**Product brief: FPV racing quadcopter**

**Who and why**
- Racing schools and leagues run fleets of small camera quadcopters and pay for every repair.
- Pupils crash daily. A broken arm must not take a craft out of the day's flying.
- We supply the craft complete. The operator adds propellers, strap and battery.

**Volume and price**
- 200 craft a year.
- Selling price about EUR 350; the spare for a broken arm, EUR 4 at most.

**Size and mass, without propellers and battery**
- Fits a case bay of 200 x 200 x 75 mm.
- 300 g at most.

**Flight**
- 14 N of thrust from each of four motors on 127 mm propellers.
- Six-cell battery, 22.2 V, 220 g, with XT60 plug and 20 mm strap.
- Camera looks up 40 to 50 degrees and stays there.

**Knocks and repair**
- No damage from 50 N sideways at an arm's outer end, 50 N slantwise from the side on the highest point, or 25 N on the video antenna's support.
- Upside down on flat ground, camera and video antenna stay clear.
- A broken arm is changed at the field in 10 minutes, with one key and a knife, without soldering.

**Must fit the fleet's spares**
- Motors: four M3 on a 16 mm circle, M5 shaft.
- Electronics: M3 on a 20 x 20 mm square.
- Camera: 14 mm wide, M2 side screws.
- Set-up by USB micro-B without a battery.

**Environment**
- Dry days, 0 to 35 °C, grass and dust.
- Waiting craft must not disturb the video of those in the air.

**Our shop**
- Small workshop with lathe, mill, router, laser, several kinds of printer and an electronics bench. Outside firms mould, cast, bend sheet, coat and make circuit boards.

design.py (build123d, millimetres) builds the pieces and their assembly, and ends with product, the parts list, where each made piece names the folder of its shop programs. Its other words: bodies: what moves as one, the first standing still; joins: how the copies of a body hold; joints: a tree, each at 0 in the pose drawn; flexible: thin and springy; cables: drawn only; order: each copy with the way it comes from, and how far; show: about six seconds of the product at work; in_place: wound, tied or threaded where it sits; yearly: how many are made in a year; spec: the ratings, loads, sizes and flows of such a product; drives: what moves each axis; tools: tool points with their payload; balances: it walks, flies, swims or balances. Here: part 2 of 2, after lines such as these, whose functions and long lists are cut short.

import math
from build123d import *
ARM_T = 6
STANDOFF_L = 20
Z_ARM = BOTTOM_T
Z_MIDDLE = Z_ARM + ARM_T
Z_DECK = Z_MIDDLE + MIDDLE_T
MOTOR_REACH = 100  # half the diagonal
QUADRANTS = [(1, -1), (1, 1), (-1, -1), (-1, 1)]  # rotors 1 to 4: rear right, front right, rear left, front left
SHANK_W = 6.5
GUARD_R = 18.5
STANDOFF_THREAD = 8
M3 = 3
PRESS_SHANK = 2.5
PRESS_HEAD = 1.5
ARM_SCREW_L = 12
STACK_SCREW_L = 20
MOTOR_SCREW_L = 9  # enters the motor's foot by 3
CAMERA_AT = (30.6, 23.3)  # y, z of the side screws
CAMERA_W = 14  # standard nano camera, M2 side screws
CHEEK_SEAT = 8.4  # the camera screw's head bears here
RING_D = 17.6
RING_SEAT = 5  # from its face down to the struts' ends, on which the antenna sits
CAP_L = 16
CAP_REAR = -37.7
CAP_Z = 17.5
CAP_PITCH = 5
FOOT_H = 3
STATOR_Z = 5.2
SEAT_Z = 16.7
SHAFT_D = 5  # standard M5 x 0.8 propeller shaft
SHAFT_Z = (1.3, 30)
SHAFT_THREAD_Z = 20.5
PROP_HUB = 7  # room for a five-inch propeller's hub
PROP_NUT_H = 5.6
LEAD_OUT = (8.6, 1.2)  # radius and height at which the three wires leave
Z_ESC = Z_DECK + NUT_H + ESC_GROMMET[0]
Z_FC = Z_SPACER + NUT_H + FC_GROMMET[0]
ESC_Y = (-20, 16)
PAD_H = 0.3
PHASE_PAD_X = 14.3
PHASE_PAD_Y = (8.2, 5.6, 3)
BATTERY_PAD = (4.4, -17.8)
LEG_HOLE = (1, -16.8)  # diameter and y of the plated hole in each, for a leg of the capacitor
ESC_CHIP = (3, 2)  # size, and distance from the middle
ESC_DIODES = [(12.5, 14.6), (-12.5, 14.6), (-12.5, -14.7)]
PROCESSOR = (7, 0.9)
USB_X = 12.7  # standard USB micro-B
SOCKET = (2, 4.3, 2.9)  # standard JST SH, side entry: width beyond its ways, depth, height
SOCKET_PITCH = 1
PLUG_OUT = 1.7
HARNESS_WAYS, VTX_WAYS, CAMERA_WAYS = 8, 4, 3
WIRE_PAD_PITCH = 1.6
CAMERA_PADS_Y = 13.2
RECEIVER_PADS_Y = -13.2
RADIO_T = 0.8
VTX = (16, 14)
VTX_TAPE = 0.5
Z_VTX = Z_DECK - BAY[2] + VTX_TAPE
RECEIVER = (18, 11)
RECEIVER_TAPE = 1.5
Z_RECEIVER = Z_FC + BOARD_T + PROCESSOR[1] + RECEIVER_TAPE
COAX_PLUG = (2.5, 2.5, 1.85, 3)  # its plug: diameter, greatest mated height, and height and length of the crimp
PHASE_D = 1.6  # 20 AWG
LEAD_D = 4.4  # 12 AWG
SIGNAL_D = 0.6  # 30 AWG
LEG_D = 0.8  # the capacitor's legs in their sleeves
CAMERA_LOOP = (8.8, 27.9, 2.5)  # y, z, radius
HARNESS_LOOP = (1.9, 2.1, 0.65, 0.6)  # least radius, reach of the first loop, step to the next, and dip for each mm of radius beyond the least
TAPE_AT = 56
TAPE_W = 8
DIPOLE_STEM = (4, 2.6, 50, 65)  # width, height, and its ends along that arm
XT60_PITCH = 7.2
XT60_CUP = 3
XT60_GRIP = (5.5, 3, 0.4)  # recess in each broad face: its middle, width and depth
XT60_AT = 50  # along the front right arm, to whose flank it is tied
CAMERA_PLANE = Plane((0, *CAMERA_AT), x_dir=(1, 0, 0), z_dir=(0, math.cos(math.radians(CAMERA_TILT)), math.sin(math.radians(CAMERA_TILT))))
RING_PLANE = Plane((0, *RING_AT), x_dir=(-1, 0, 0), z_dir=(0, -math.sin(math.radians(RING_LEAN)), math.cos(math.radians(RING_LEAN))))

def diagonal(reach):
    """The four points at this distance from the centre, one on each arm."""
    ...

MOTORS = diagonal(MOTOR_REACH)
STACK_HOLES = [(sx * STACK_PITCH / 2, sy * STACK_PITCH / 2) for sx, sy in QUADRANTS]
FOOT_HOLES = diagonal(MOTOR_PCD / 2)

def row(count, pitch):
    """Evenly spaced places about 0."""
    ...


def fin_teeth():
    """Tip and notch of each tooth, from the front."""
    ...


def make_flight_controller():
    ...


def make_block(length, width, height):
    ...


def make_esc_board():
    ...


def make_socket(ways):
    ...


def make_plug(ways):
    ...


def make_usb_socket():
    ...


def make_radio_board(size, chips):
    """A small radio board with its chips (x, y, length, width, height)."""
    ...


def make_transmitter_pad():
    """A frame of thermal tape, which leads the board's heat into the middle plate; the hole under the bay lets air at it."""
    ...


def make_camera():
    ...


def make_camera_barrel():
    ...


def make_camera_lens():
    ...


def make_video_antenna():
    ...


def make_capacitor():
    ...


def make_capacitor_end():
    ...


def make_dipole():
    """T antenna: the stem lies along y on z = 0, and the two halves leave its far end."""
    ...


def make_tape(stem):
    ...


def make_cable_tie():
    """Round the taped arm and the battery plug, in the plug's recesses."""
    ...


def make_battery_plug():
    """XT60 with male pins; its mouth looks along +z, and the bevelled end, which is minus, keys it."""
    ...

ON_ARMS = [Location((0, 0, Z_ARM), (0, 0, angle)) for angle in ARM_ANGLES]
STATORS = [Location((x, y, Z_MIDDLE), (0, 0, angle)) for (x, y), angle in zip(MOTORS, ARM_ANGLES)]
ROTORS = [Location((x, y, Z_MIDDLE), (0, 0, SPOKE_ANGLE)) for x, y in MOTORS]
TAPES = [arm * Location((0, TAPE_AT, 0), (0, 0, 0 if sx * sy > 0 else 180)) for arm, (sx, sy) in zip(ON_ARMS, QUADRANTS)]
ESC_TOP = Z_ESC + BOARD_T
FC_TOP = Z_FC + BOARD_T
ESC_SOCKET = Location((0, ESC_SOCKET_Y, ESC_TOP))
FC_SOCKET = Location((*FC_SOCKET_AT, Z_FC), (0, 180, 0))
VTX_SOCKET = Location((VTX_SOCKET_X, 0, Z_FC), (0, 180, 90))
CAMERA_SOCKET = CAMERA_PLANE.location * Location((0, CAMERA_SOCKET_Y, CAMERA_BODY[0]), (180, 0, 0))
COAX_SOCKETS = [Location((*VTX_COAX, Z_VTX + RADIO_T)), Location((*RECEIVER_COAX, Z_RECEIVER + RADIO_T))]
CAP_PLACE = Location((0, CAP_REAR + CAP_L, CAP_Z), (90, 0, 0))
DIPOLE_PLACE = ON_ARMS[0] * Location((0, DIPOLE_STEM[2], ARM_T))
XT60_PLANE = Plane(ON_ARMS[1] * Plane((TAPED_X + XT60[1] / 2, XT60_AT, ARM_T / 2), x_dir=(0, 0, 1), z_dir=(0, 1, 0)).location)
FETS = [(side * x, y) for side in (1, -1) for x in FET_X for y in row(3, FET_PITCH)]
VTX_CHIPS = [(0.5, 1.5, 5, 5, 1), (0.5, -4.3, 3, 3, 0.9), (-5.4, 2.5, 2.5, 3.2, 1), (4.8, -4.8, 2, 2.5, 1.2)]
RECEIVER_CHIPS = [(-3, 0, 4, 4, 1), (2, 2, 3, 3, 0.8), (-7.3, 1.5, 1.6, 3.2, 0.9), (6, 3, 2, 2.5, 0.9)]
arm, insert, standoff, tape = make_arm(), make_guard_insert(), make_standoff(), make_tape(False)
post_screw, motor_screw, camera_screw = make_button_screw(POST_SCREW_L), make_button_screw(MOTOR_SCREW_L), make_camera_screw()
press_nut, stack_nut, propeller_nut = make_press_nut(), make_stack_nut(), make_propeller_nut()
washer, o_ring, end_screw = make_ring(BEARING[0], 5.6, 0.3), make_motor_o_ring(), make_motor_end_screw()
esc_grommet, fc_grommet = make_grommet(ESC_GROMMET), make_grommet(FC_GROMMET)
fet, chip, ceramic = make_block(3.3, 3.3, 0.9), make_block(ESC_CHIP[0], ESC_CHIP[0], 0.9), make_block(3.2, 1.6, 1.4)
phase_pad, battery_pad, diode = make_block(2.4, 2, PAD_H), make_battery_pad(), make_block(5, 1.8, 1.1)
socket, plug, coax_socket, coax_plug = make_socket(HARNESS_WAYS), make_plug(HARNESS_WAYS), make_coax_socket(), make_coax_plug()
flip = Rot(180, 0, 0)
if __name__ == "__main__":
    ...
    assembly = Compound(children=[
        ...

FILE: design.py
        *[place * end_screw for place in ROTORS],  # Motor end screw
        *[place * Pos(0, 0, SEAT_Z + PROP_HUB) * propeller_nut for place in ROTORS],  # Propeller nut
        *[place * Pos(x, y, -ARM_T) * flip * motor_screw for place in STATORS for x, y in FOOT_HOLES],  # Motor screw
        Location((0, 0, Z_ESC)) * make_esc_board(),  # Speed controller-1
        *[Location((x, y, z)) * fet for z in (ESC_TOP, Z_ESC - 0.9) for x, y in FETS],  # Speed controller transistor
        *[Location((sx * ESC_CHIP[1], sy * ESC_CHIP[1], z)) * chip for z in (ESC_TOP, Z_ESC - 0.9) for sx, sy in QUADRANTS],  # Speed controller chip
        *[Location((x, y, ESC_TOP)) * ceramic for x in row(3, 4) for y in (7.5, -7.5, -10)],  # Speed controller ceramic
        *[Location((sx * PHASE_PAD_X, sy * y, ESC_TOP)) * phase_pad for sx, sy in QUADRANTS for y in PHASE_PAD_Y],  # Speed controller phase pad
        *[Location((side * BATTERY_PAD[0], BATTERY_PAD[1], ESC_TOP + PAD_H / 2), (0, 90 - side * 90, 0)) * battery_pad for side in (1, -1)],  # Speed controller battery pad
        *[Location((x, y, ESC_TOP)) * diode for x, y in ESC_DIODES],  # Speed controller diode
        ESC_SOCKET * socket,  # Speed controller socket-1
        *[Location((x, y, Z_ESC)) * esc_grommet for x, y in STACK_HOLES],  # Lower grommet
        Location((0, 0, Z_FC)) * make_flight_controller(),  # Flight controller-1
        Location((0, 0, FC_TOP)) * make_block(PROCESSOR[0], *PROCESSOR),  # Processor-1
        Location((USB_X, 0, FC_TOP)) * make_usb_socket(),  # USB socket-1
        FC_SOCKET * socket,  # Harness socket-1
        VTX_SOCKET * make_socket(VTX_WAYS),  # Transmitter socket-1
        VTX_SOCKET * make_plug(VTX_WAYS),  # Transmitter plug-1
        *[Location((x, y, Z_FC)) * fc_grommet for x, y in STACK_HOLES],  # Upper grommet
        *[place * plug for place in (ESC_SOCKET, FC_SOCKET)],  # Harness plug
        Location((0, 0, Z_VTX - VTX_TAPE)) * make_transmitter_pad(),  # Transmitter pad-1
        Location((0, 0, Z_VTX)) * make_radio_board(VTX, VTX_CHIPS),  # Video transmitter-1
        COAX_SOCKETS[0] * coax_socket,  # Video transmitter antenna socket-1
        Location((0, 0, Z_RECEIVER - RECEIVER_TAPE)) * make_block(PROCESSOR[0], PROCESSOR[0], RECEIVER_TAPE),  # Receiver pad-1
        Location((0, 0, Z_RECEIVER)) * make_radio_board(RECEIVER, RECEIVER_CHIPS),  # Receiver-1
        COAX_SOCKETS[1] * coax_socket,  # Receiver antenna socket-1
        *[place * coax_plug for place in COAX_SOCKETS],  # Antenna plug
        CAMERA_PLANE.location * make_camera(),  # Camera-1
        CAMERA_PLANE.location * make_camera_barrel(),  # Camera barrel-1
        CAMERA_PLANE.location * make_camera_lens(),  # Camera lens-1
        CAMERA_SOCKET * make_socket(CAMERA_WAYS),  # Camera socket-1
        CAMERA_SOCKET * make_plug(CAMERA_WAYS),  # Camera plug-1
        *[Location((hand * CHEEK_SEAT, *CAMERA_AT), (0, hand * 90, 0)) * camera_screw for hand in (1, -1)],  # Camera screw
        RING_PLANE.offset(-RING_SEAT).location * make_video_antenna(),  # Video antenna-1
        CAP_PLACE * make_capacitor(),  # Capacitor-1
        CAP_PLACE * make_capacitor_end(),  # Capacitor can end-1
        DIPOLE_PLACE * make_dipole(),  # Control antenna-1
        *[place * tape for place in TAPES[1:]],  # Wire tape
        TAPES[0] * make_tape(True),  # Antenna tape-1
        XT60_PLANE.location * make_battery_plug(),  # Battery plug-1
        ON_ARMS[1] * Pos(0, XT60_AT + XT60_GRIP[0], 0) * make_cable_tie(),  # Cable tie-1
    ])


# Cables

def wire(d, finish, start, points, end):
    """A wire on the frame through these points, which leaves along start and arrives along end."""
    points = [Vector(p) for p in points]
    ways = [Vector(start), *((b - a).normalized() + (c - b).normalized() for a, b, c in zip(points, points[1:], points[2:])), Vector(end)]
    tidy = lambda v: [round(c, 3) for c in v]
    return {"d": d, "finish": finish, "through": [["frame", tidy(p), tidy(way.normalized())] for p, way in zip(points, ways)]}


def phase_wire(sx, sy, k):
    """Wire k of a motor: over the pad, round the arm's edge, along its flank under the tape and up to the speed controller."""
    along = lambda reach, aside, z: (sx * (reach + aside) / math.sqrt(2), sy * (reach - aside) / math.sqrt(2), z)
    lane, flank = (k - 1) * PHASE_D, (SHANK_W + PHASE_D) / 2 + 0.1
    over, level = Z_MIDDLE + LEAD_OUT[1], Z_ARM + ARM_T / 2 - lane * 1.03
    roll = 68 + 6 * k  # where it passes the edge
    points = [along(MOTOR_REACH - LEAD_OUT[0], lane, over), along(roll + 9, lane + 0.3, over - 0.1), along(roll, flank + 0.3 * k, Z_MIDDLE + 0.5 - 0.1 * k), along(TAPE_AT + TAPE_W / 2 + 1, flank, level),
              along(TAPE_AT - TAPE_W / 2 - 1, flank, level), along(39, flank + 1.1 + 0.6 * k, level + 0.5), along(29 - k, flank + 2 + 1.7 * k, level + 4.6 + 1.1 * k),
              (sx * (PHASE_PAD_X + 6), sy * (PHASE_PAD_Y[k] + 2), ESC_TOP - 0.2), (sx * PHASE_PAD_X, sy * PHASE_PAD_Y[k], ESC_TOP + PAD_H + PHASE_D / 2)]
    return wire(PHASE_D, "black rubber", (-sx, -sy, 0), points, (-sx, -0.1 * sy, 0))


def steered(cable, *ways):
    """The same wire, with its direction given at each point between its ends."""
    for stop, way in zip(cable["through"][1:-1], ways):
        stop[2] = list(way)
    return cable


def plug_back(socket, x):
    """Where a wire leaves the plug in this socket, and its direction there."""
    plane = Plane(socket)
    return plane.from_local_coords((x, SOCKET[1] / 2 + PLUG_OUT, SOCKET[2] / 2)), plane.y_dir


def coax_end(socket):
    return (socket * Pos(0, -COAX_PLUG[3], COAX_PLUG[2])).position


def battery_lead(side):
    """From a battery pad forward and down between the right propellers to the plug: plus from the right pad to the inner pin. Both are sleeved black."""
    x, y = BATTERY_PAD
    z, cup = ESC_TOP + PAD_H + LEAD_D / 2, XT60_PLANE.from_local_coords((0, -side * XT60_PITCH / 2, -XT60_CUP))
    if side > 0:
        return wire(LEAD_D, "black rubber", (1, 0.05, 0), [(x + 1, y, z), (19, -11.5, 19.5), (27, 4, 14), (31.5, 13.5, 8.5), cup], XT60_PLANE.z_dir)
    return wire(LEAD_D, "black rubber", (1, 0, 0.75), [(-x - 1, y - 0.5, z), (10, -18, 24.5), (21, -11.5, 24), (33.5, -2.5, 13), (39.5, 13, 6.5), cup], XT60_PLANE.z_dir)


def capacitor_lead(side):
    """Bent to a U under the speed controller's edge and up through its pad, so that the board can move on its grommets."""
    x, can, hole = side * CAP_PITCH / 2, CAP_REAR + CAP_L, LEG_HOLE[1]
    down, low = (can + ESC_Y[0]) / 2, Z_DECK + LEG_D
    r = (hole - down) / 2
    points = [(x, can, CAP_Z), (x, down, CAP_Z - (down - can)), (x, down, low + r), (x, down + r, low), (x, hole, low + r), (x, hole, ESC_TOP + PAD_H)]
    return steered(wire(LEG_D, "black rubber", (0, 1, 0), points, (0, 0, 1)), (0, 0, -1), (0, 0, -1), (0, 1, 0), (0, 0, 1))


def harness_wire(x):
    """From a way of the speed controller's plug to the same way of the flight controller's.

    One socket is upside down, so the harness makes a half turn: each wire crosses over in its own loop, and the wide loops dip under the camera's socket.
    """
    (low, out), (high, _), (least, reach, step, dip) = plug_back(ESC_SOCKET, x), plug_back(FC_SOCKET, x), HARNESS_LOOP
    across = Vector(high.X - low.X, 0, high.Z - low.Z)
    r, way, nested = max(across.length / 2, least), across.normalized(), int(abs(across.X) / SOCKET_PITCH)
    start = low + out * (reach + nested * step - r)
    points = [low, start, start + (way + out) * r - Vector(0, 0, dip * (r - least)), start + way * 2 * r - out * (r - least), high]
    return steered(wire(SIGNAL_D, "black rubber", out, points, -out), (0, 1, 0), [round(c, 3) for c in way], (0, -1, 0))


def camera_wire(k):
    """With a loop under the top plate, long enough to pull the plug with the canopy lifted off its standoffs."""
    (start, out), x, (y, z, r) = plug_back(CAMERA_SOCKET, row(CAMERA_WAYS, SOCKET_PITCH)[k]), row(CAMERA_WAYS, WIRE_PAD_PITCH)[k], CAMERA_LOOP
    turn = [(x, y - r * math.sin(n * math.pi / 4), z + r * math.cos(n * math.pi / 4)) for n in range(5)]
    return wire(SIGNAL_D, "black rubber", out, [start, (start.X, 18, 27), (x, y + 3, z + r - 0.2), *turn, (x, y + 2.2, z - r - 0.1), (x, CAMERA_PADS_Y, FC_TOP + SIGNAL_D / 2)], (0, 1, -0.7))


def receiver_wire(x):
    edge = -RECEIVER[1] / 2
    return wire(SIGNAL_D, "black rubber", (0, -1, 0), [(x, edge, Z_RECEIVER + RADIO_T / 2), (x, RECEIVER_PADS_Y, FC_TOP + SIGNAL_D / 2)], (0, -1, -0.4))


def transmitter_wire(k):
    """Out of the bay, round the speed controller's edge between the motor wires, to the plug."""
    end, out = plug_back(VTX_SOCKET, row(VTX_WAYS, SOCKET_PITCH)[k])
    y, z = row(VTX_WAYS, WIRE_PAD_PITCH)[k], Z_VTX + RADIO_T + SIGNAL_D / 2
    points = [(VTX[0] / 2 - 0.8, y, z), (end.X, end.Y, Z_DECK + 1.2), (end.X + 4.5, end.Y, ESC_TOP), end]
    return steered(wire(SIGNAL_D, "black rubber", (1, 0, 0.3), points, -out), (1, 0, 0), (0, 0, 1))


def video_coax():
    start, stub = coax_end(COAX_SOCKETS[0]), RING_PLANE.from_local_coords((0, 0, -RING_SEAT - 1.4))
    return wire(1.1, "black rubber", (0, -1, 0), [start, (-4.6, -14.5, start.Z), (-8, -20.7, 14), (-9.2, -22.2, 20.3), (-5.5, -22.8, 25), (-1, -27.5, 28), stub], RING_PLANE.z_dir)


def control_coax():
    """Back over the battery leads, down before the right sleeve and out along the arm."""
    start, end = coax_end(COAX_SOCKETS[1]), (DIPOLE_PLACE * Pos(0, 0, DIPOLE_STEM[1] / 2)).position
    return wire(0.8, "black rubber", (0, -1, 0), [start, (start.X, -13, 28.2), (6.5, -20.5, 26.3), (10.5, -23.2, 20.5), (17.5, -23.5, 14.5), (29, -29, 13.4), end], (1, -1, 0))


MOTOR = "brushless outrunner motor 2207, 1960 KV, 6S, 40 A, shaft M5"
ESC = "four-in-one brushless speed controller 20 x 20, 45 A a channel, 6S 25.2 V, with current shunt and TVS diode"
CAMERA = "nano FPV camera 14 x 14 with brass M2 inserts and a JST SH socket, 5 V 0.1 A"
TRANSMITTER = "video transmitter module 5.8 GHz, pit mode and 25 to 200 mW, 5 V 0.4 A"
RADIO = "radio receiver module 2.4 GHz, 5 V 0.1 A"
CAPACITOR = "low-ESR electrolytic capacitor 470 uF 35 V, 10 x 16"
CARBON = {"material": "phenolic laminate", "finish": "#2a2a2c plastic"}
PRINTED = {"material": "PA12", "finish": "#1c1c1e plastic"}
ROTOR_PIECES = ["Motor bell", "Motor flux ring", "Motor magnets", "Motor shaft", "Motor washer", "Motor O-ring", "Motor end screw"]
THRUST = 14  # newtons a motor, at full throttle under a five-inch propeller
KNOCKS = [  # ten times the take-off weight on a guard and on the fin, half of that on the antenna's ring
    {"on": "Arm-2", "newtons": 50, "way": [1, -1, 0], "at": [*diagonal(MOTOR_REACH + GUARD_R)[1], Z_ARM + ARM_T / 2]},
    {"on": "Camera mount-1", "newtons": 50, "way": [1, 0, -1], "at": [0, *fin_teeth()[0][-1]]},
    {"on": "Antenna holder-1", "newtons": 25, "way": [0, 0, -1], "at": list(RING_PLANE.from_local_coords((RING_D / 2 - 0.7, 0, 0)))},
]
TURNING = (-1, 1, 1, -1)  # seen from above; the diagonals turn opposite ways


def copies(name, first, last=None):
    return [f"{name}-{k}" for k in range(first, (last or first) + 1)]


def thread(male, d, pitch, start, end):
    return {"male": male, "d": d, "pitch": pitch, "from": list(start), "to": list(end)}


def unit(bought, material, finish, grams, *threads):
    return {"bought": bought, "material": material, "finish": finish, "grams": grams, **({"threads": list(threads)} if threads else {})}


def rotor(k):
    return [f"{name}-{k}" for name in ROTOR_PIECES] + [f"Motor bearing inner ring-{n}" for n in (k, k + 4)]


def motor(k):
    return [f"Motor base-{k}", f"Motor stator-{k}", f"Motor windings-{k}", *[f"Motor bearing outer ring-{n}" for n in (k, k + 4)], *rotor(k)]


def put(names, way=(0, 0, 1), travel=30):
    return {"put": names, "from": list(way), "travel": travel}


def throttle(*turns):
    """The four rotors' angles after so many turns each."""
    return {f"rotor {k + 1}": 360 * way * n for k, (way, n) in enumerate(zip(TURNING, turns))}


BELOW = (0, 0, -1)
ESC_COPIES = ["Speed controller-1", "Speed controller socket-1", *copies("Speed controller transistor", 1, 24), *copies("Speed controller chip", 1, 8),
              *copies("Speed controller ceramic", 1, 9), *copies("Speed controller phase pad", 1, 12), *copies("Speed controller battery pad", 1, 2), *copies("Speed controller diode", 1, 3)]
PLUGGED = {"Harness plug-1": "Speed controller socket-1", "Harness plug-2": "Harness socket-1", "Transmitter plug-1": "Transmitter socket-1", "Camera plug-1": "Camera socket-1",
           "Antenna plug-1": "Video transmitter antenna socket-1", "Antenna plug-2": "Receiver antenna socket-1"}

product = {
    "name": "X20 five-inch FPV racing quadcopter",
    "yearly": 200,
    "pieces": {
        "Arm": {"folder": "arm", **CARBON},
        "Bottom plate": {"folder": "bottom_plate", **CARBON},
        "Middle plate": {"folder": "middle_plate", **CARBON},
        "Top plate": {"folder": "top_plate", **CARBON},
        "Guard insert": {"folder": "guard_insert", "material": "PET", "finish": "#f2e21c plastic"},
        "Standoff": {"folder": "standoff", "material": "aluminium 6061-T6", "finish": "aluminium",
                     "threads": [thread(False, M3, 0.5, (0, 0, 0), (0, 0, STANDOFF_THREAD)), thread(False, M3, 0.5, (0, 0, STANDOFF_L), (0, 0, STANDOFF_L - STANDOFF_THREAD))]},
        "Camera mount": {"folder": "camera_mount", **PRINTED},
        "Antenna holder": {"folder": "antenna_holder", **PRINTED, "flexible": True},  # a clip: its ring and jaws are 0.9 to 1.2 thick
        "Flight controller": {"folder": "flight_controller", "material": "FR4", "finish": "#e03a2c plastic"},
        "Press nut": unit("knurled hexagon press nut M3 for laminates, hole 4.2", "stainless steel", "stainless steel", 0.35, thread(False, M3, 0.5, (0, 0, -PRESS_SHANK), (0, 0, PRESS_HEAD))),
        "Arm screw": unit("countersunk socket screw DIN 7991 M3x12, A2, with threadlocker patch", "stainless steel", "stainless steel", 0.7, thread(True, M3, 0.5, (0, 0, -2), (0, 0, -ARM_SCREW_L))),
        "Stack screw": unit("countersunk socket screw DIN 7991 M3x20, A2", "stainless steel", "stainless steel", 1.1, thread(True, M3, 0.5, (0, 0, -2), (0, 0, -STACK_SCREW_L))),
        "Stack nut": {"bought": "ISO4032 M3", "material": "PA6", "finish": "black plastic", "grams": 0.05},
        "Standoff screw": {"bought": "ISO7380 M3x8", "material": "aluminium 7075-T6", "finish": "#3d82d6 paint", "grams": 0.22},
        "Motor screw": unit("button head motor screw M3x9, class 12.9, with threadlocker patch, as sold for 6 mm arms", "steel", "blackened steel", 0.65, thread(True, M3, 0.5, (0, 0, 0), (0, 0, -MOTOR_SCREW_L))),
        "Camera screw": {"bought": "ISO7045 M2x4", "finish": "zinc steel"},
        "Propeller nut": unit("self-locking flange nut M5 with nylon insert (nyloc), low, like DIN 6926", "steel", "zinc steel", 1.4, thread(False, SHAFT_D, 0.8, (0, 0, 0), (0, 0, PROP_NUT_H))),
        "Motor base": unit(MOTOR, "aluminium 7075", "#8e1418 paint", 2.1, *[thread(False, M3, 0.5, (x, y, 0), (x, y, FOOT_H)) for x, y in FOOT_HOLES]),
        "Motor stator": unit(MOTOR, "silicon steel, epoxy coated", "#1f5a32 paint", 8.2),
        "Motor windings": unit(MOTOR, "copper", "copper", 5.2),
        "Motor bearing outer ring": unit(MOTOR, "bearing steel", "steel", 0.6),
        "Motor bearing inner ring": unit(MOTOR, "bearing steel", "steel", 0.3),
        "Motor bell": unit(MOTOR, "aluminium 7075", "#121214 paint", 1.7),
        "Motor flux ring": unit(MOTOR, "steel", "#121214 paint", 4.7),
        "Motor magnets": unit(MOTOR, "neodymium N52SH", "nickel", 5.9),
        "Motor shaft": unit(MOTOR, "titanium", "stainless steel", 1.4, thread(True, SHAFT_D, 0.8, (0, 0, SHAFT_THREAD_Z), (0, 0, SHAFT_Z[1]))),
        "Motor washer": unit(MOTOR, "brass", "brass", 0.03),
        "Motor O-ring": unit(MOTOR, "rubber NBR", "black rubber", 0.01),
        "Motor end screw": unit(MOTOR, "steel", "blackened steel", 0.35),
        "Speed controller": unit(ESC, "FR4", "#5c5c60 paint", 5.5),
        "Speed controller transistor": unit(ESC, "epoxy", "black plastic", 0.04),
        "Speed controller chip": unit(ESC, "epoxy", "black plastic", 0.04),
        "Speed controller ceramic": unit(ESC, "ceramic", "#8a6a48 plastic", 0.04),
        "Speed controller phase pad": unit(ESC, "copper", "copper", 0.013),
        "Speed controller battery pad": unit(ESC, "copper", "gold", 0.07),
        "Speed controller diode": unit(ESC, "epoxy", "black plastic", 0.02),
        "Speed controller socket": unit(ESC, "PA6", "black plastic", 0.15),
        "Lower grommet": unit("stack grommet M3, 4 mm hole, short", "silicone", "#2c3488 rubber", 0.06),
        "Upper grommet": unit("stack grommet M3, 4 mm hole, tall", "silicone", "#c8392e rubber", 0.1),
        "Processor": unit("microcontroller STM32F411CEU6, QFN-48", "epoxy", "black plastic", 0.13),
        "USB socket": unit("USB micro-B socket, surface mount", "stainless steel", "stainless steel", 0.3),
        "Harness socket": unit("JST SH socket SM08B-SRSS-TB, 8 ways, 1 A", "PA6", "black plastic", 0.15),
        "Harness plug": unit("JST SH plug SHR-08V-S, 8 ways, 1 A", "PA6", "black plastic", 0.1),
        "Transmitter socket": unit("JST SH socket SM04B-SRSS-TB, 4 ways, 1 A", "PA6", "black plastic", 0.09),
        "Transmitter plug": unit("JST SH plug SHR-04V-S, 4 ways, 1 A", "PA6", "black plastic", 0.05),
        "Camera plug": unit("JST SH plug SHR-03V-S, 3 ways, 1 A", "PA6", "black plastic", 0.04),
        "Antenna plug": unit("U.FL plug, crimped on the antenna's lead", "phosphor bronze", "gold", 0.05),
        "Transmitter pad": unit("double-sided thermal tape 0.5 mm, 1.5 W/mK, insulating, punched", "ceramic-filled acrylic", "grey rubber", 0.12),
        "Video transmitter": unit(TRANSMITTER, "FR4", "#2b2b2d paint", 1.1),
        "Video transmitter antenna socket": unit(TRANSMITTER, "phosphor bronze", "gold", 0.02),
        "Receiver pad": unit("double-sided foam tape 1.5 mm", "foam", "black rubber", 0.03),
        "Receiver": unit(RADIO, "FR4", "#2b2b2d paint", 0.6),
        "Receiver antenna socket": unit(RADIO, "phosphor bronze", "gold", 0.02),
        "Camera": unit(CAMERA, "ABS", "#8c1e18 plastic", 2.8, *[thread(False, 2, 0.4, (hand * CAMERA_W / 2, 0, 0), (hand * (CAMERA_W / 2 - 3.4), 0, 0)) for hand in (1, -1)]),
        "Camera barrel": unit(CAMERA, "aluminium", "aluminium", 1.5),
        "Camera lens": unit(CAMERA, "glass", "chrome", 0.2),
        "Camera socket": unit(CAMERA, "PA6", "black plastic", 0.07),
        "Video antenna": unit("circularly polarised antenna 5.8 GHz, cap 14.4 mm, U.FL lead", "PC", "#f0433a plastic", 1.6),
        "Capacitor": unit(CAPACITOR, "aluminium", "black plastic", 2.1),
        "Capacitor can end": unit(CAPACITOR, "aluminium", "aluminium", 0.1),
        "Control antenna": unit("T dipole antenna 2.4 GHz, 60 mm, U.FL lead", "copper in heat-shrink", "black plastic", 0.6),
        "Wire tape": {**unit("cloth adhesive tape 8 mm", "fabric", "#2a2a2c rubber", 0.06), "flexible": True},
        "Antenna tape": {**unit("cloth adhesive tape 8 mm, longer turn", "fabric", "#2a2a2c rubber", 0.07), "flexible": True},
        "Battery plug": unit("XT60 battery plug, 60 A, inlet of the 22.2 V supply", "PA6", "black plastic", 3.6),
        "Cable tie": {**unit("cable tie 2.5 x 100, nylon, 80 N", "pa66", "black plastic", 0.3), "flexible": True},
    },
    "bodies": {"frame": ["Middle plate-1"], **{f"rotor {k}": [*rotor(k), f"Propeller nut-{k}"] for k in range(1, 5)}},
    "joins": [
        *[[nut, "Middle plate-1", "press"] for nut in copies("Press nut", 1, 8)],
        *[[f"Guard insert-{k}", f"Arm-{k}", "glue"] for k in range(1, 5)],
        *[[tape, f"Arm-{k}", "glue"] for k, tape in enumerate(["Antenna tape-1", *copies("Wire tape", 1, 3)], 1)],
        ["Control antenna-1", "Antenna tape-1", "glue"],  # the tape's turn also binds it to the arm
        ["Cable tie-1", "Battery plug-1", "tie"], ["Cable tie-1", "Wire tape-1", "tie"],
        *[[part, "Flight controller-1", "solder"] for part in ("Processor-1", "USB socket-1", "Harness socket-1", "Transmitter socket-1")],
        *[[plug, socket, "press"] for plug, socket in PLUGGED.items()],  # friction locks, pulled by hand
        ["Transmitter pad-1", "Middle plate-1", "glue"], ["Video transmitter-1", "Transmitter pad-1", "glue"],
        ["Receiver pad-1", "Processor-1", "glue"], ["Receiver-1", "Receiver pad-1", "glue"],
        ["Antenna holder-1", "Video antenna-1", "snap"],
        *[["Antenna holder-1", held, "clamp"] for held in ("Capacitor-1", *copies("Standoff", 3, 4))],
    ],
    "joints": [{"name": f"rotor {k}", "type": "hinge", "on": "frame", "moves": f"rotor {k}", "at": [x, y, Z_MIDDLE + STATOR_Z], "axis": [0, 0, 1]} for k, (x, y) in enumerate(MOTORS, 1)],
    # Direct drive. 1960 rpm/V gives 4.9 mN m an ampere: 0.12 N m at 25 A, 0.19 at 40 A; 30,000 rpm under a propeller, whose 14 N take 0.17 N m.
    # The pilot's 127 mm propellers clear each other by 14 and the nearest fixed piece, a front sleeve, by 2.7.
    "drives": [{"joint": f"rotor {k}", "by": [f"Motor stator-{k}", f"Motor magnets-{k}"], "rated": 0.12, "peak": 0.19, "speed": 180000, "brake": False} for k in range(1, 5)],
    "tools": [{"on": "Bottom plate-1", "at": [0, 0, 0], "payload_kg": 0.22}],  # the 6S battery, strapped on through the tunnel between the arms
    "balances": True,
    # Rails. 22.2 V (25.2 full), 7 A in a hover: the pilot's 6S pack, XT60 plug, two 12 AWG leads, speed controller, with the capacitor and a TVS diode across its pads.
    #   As on every racer there is no fuse. The flight controller reads the shunt and throttles back to the plug's 60 A as a mean over 10 s; a punch may take 160 A for 3 s, which warms the leads by 35 K.
    #   22.2 V, 0.2 A: speed controller, harness, flight controller. 5 V, 1.2 A (0.75 drawn): its step-down converter, for camera, video transmitter and the next rail.
    #   4.6 V, 0.25 A drawn: a diode each from that 5 V and from USB, for the receiver and the next rail; USB reaches nothing else. 3.3 V, 0.15 A drawn: a regulator, for processor, gyro and overlay.
    # Motors 1 to 4: a 45 A bridge each in the speed controller, three 20 AWG wires (40 A peak); they brake electrically, and their back-EMF stands for an encoder.
    # Harness, way 1 to way 1, in the standard order on both boards: 1 battery voltage, 2 ground, 3 current reading, 4 telemetry, 5 to 8 motors 1 to 4. Gyro and accelerometer: on the flight controller.
    # Camera, plugged: 5 V, ground, video. Receiver, soldered to the board that carries it: 4.6 V, ground, a serial pair, and coax to the dipole.
    # Video transmitter, plugged: 5 V, ground, video, control, and coax to its antenna. The control wire keeps it in pit mode until the motors are armed and blow on the middle plate, its heat sink.
    # Stop: the radio's arming switch and its failsafe stop all four bridges; pulling the plug isolates the craft.
    "cables": [
        *[phase_wire(sx, sy, k) for sx, sy in QUADRANTS for k in range(3)],
        *[battery_lead(side) for side in (1, -1)],
        *[capacitor_lead(side) for side in (1, -1)],
        *[harness_wire(x) for x in row(HARNESS_WAYS, SOCKET_PITCH)],
        *[camera_wire(k) for k in range(CAMERA_WAYS)],
        *[receiver_wire(x) for x in row(4, WIRE_PAD_PITCH)],
        *[transmitter_wire(k) for k in range(VTX_WAYS)],
        video_coax(),
        control_coax(),
    ],
    "order": [
        {"put": ["Middle plate-1"]},
        put(copies("Stack screw", 1, 4), BELOW),
        put(copies("Stack nut", 1, 4)),  # drawn tight now, on the bare plate; the later nuts only nip the grommets
        put(copies("Press nut", 1, 8)),  # each with a flat towards its stud, so that a thin socket still reaches the stud's nut
        put(copies("Standoff", 1, 4)),
        put(copies("Standoff screw", 1, 4), BELOW),  # with threadlocker
        put(copies("Arm", 1, 4), BELOW),
        put(["Bottom plate-1"], BELOW),
        put(copies("Arm screw", 1, 8), BELOW),
        put(copies("Guard insert", 1, 4)),
        *[put(motor(k)) for k in range(1, 5)],
        put(copies("Motor screw", 1, 16), BELOW),
        put(copies("Propeller nut", 1, 4)),  # parked at a hub's height and held by their inserts, until the pilot fits propellers
        put(["Transmitter pad-1"]),
        put(["Video transmitter-1", "Video transmitter antenna socket-1"]),
        {"group": "tail", "steps": [{"put": ["Antenna holder-1"]}, put(["Capacitor-1", "Capacitor can end-1"], (0, -1, 0), 20), put(["Video antenna-1"], RING_PLANE.z_dir, 12)]},
        put(["@tail"]),  # pushed down until its sleeves are flush with the standoffs
        put(["Antenna plug-1"]),
        {"group": "speed controller", "steps": [{"put": ESC_COPIES}, put(copies("Lower grommet", 1, 4), travel=8)]},
        put(["@speed controller"]),  # over the capacitor's legs, which are soldered from above like the motor wires and the battery leads
        put(copies("Stack nut", 5, 8)),
        put(["Control antenna-1"]),
        {"put": [*copies("Wire tape", 1, 3), "Antenna tape-1"], "in_place": "wound"},
        put(["Battery plug-1"]),
        {"put": ["Cable tie-1"], "in_place": "tied"},
        # On the bench: the receiver's wires and the camera's lead are soldered to the open top of the board
        {"group": "flight controller", "steps": [{"put": ["Flight controller-1"]}, put(["Processor-1", "USB socket-1"], travel=8), put(["Harness socket-1", "Transmitter socket-1"], BELOW, 8),
                                                 put(["Harness plug-2"], (0, 1, 0), 8), put(copies("Upper grommet", 1, 4), BELOW, 8),
                                                 put(["Receiver pad-1"], travel=8), put(["Receiver-1", "Receiver antenna socket-1"], travel=8)]},
        put(["@flight controller"]),
        put(copies("Stack nut", 9, 12)),
        put(["Harness plug-1"], (0, 1, 0), 8),
        put(["Transmitter plug-1"], (1, 0, 0), 8),
        put(["Antenna plug-2"]),
        {"group": "canopy", "steps": [{"put": ["Camera mount-1"]}, put(["Camera-1", "Camera barrel-1", "Camera lens-1", "Camera socket-1"], -CAMERA_PLANE.z_dir),
                                      put(["Camera screw-1"], (1, 0, 0), 12), put(["Camera screw-2"], (-1, 0, 0), 12), put(["Top plate-1"], (0, -1, 0), 40),
                                      put(["Camera plug-1"], -CAMERA_PLANE.y_dir, 5)]},
        put(["@canopy"]),
        put(copies("Standoff screw", 5, 8)),  # with threadlocker; the front two, on the fin's foot, only snug
    ],
    "show": [
        {"move": throttle(1, 1, 1, 1), "seconds": 1.5},
        {"move": throttle(3, 3, 5, 5), "seconds": 1.5, "steady": True},
        {"move": throttle(7, 5, 9, 7), "seconds": 1.5, "steady": True},
        {"move": throttle(9, 9, 13, 9), "seconds": 1.5, "steady": True},
    ],
    "spec": {"grams": 259, "volts": 22.2,
             "loads": [{"on": f"Motor base-{k}", "newtons": THRUST, "way": [0, 0, 1], "at": [x, y, Z_MIDDLE + FOOT_H]} for k, (x, y) in enumerate(MOTORS, 1)] + KNOCKS},
}
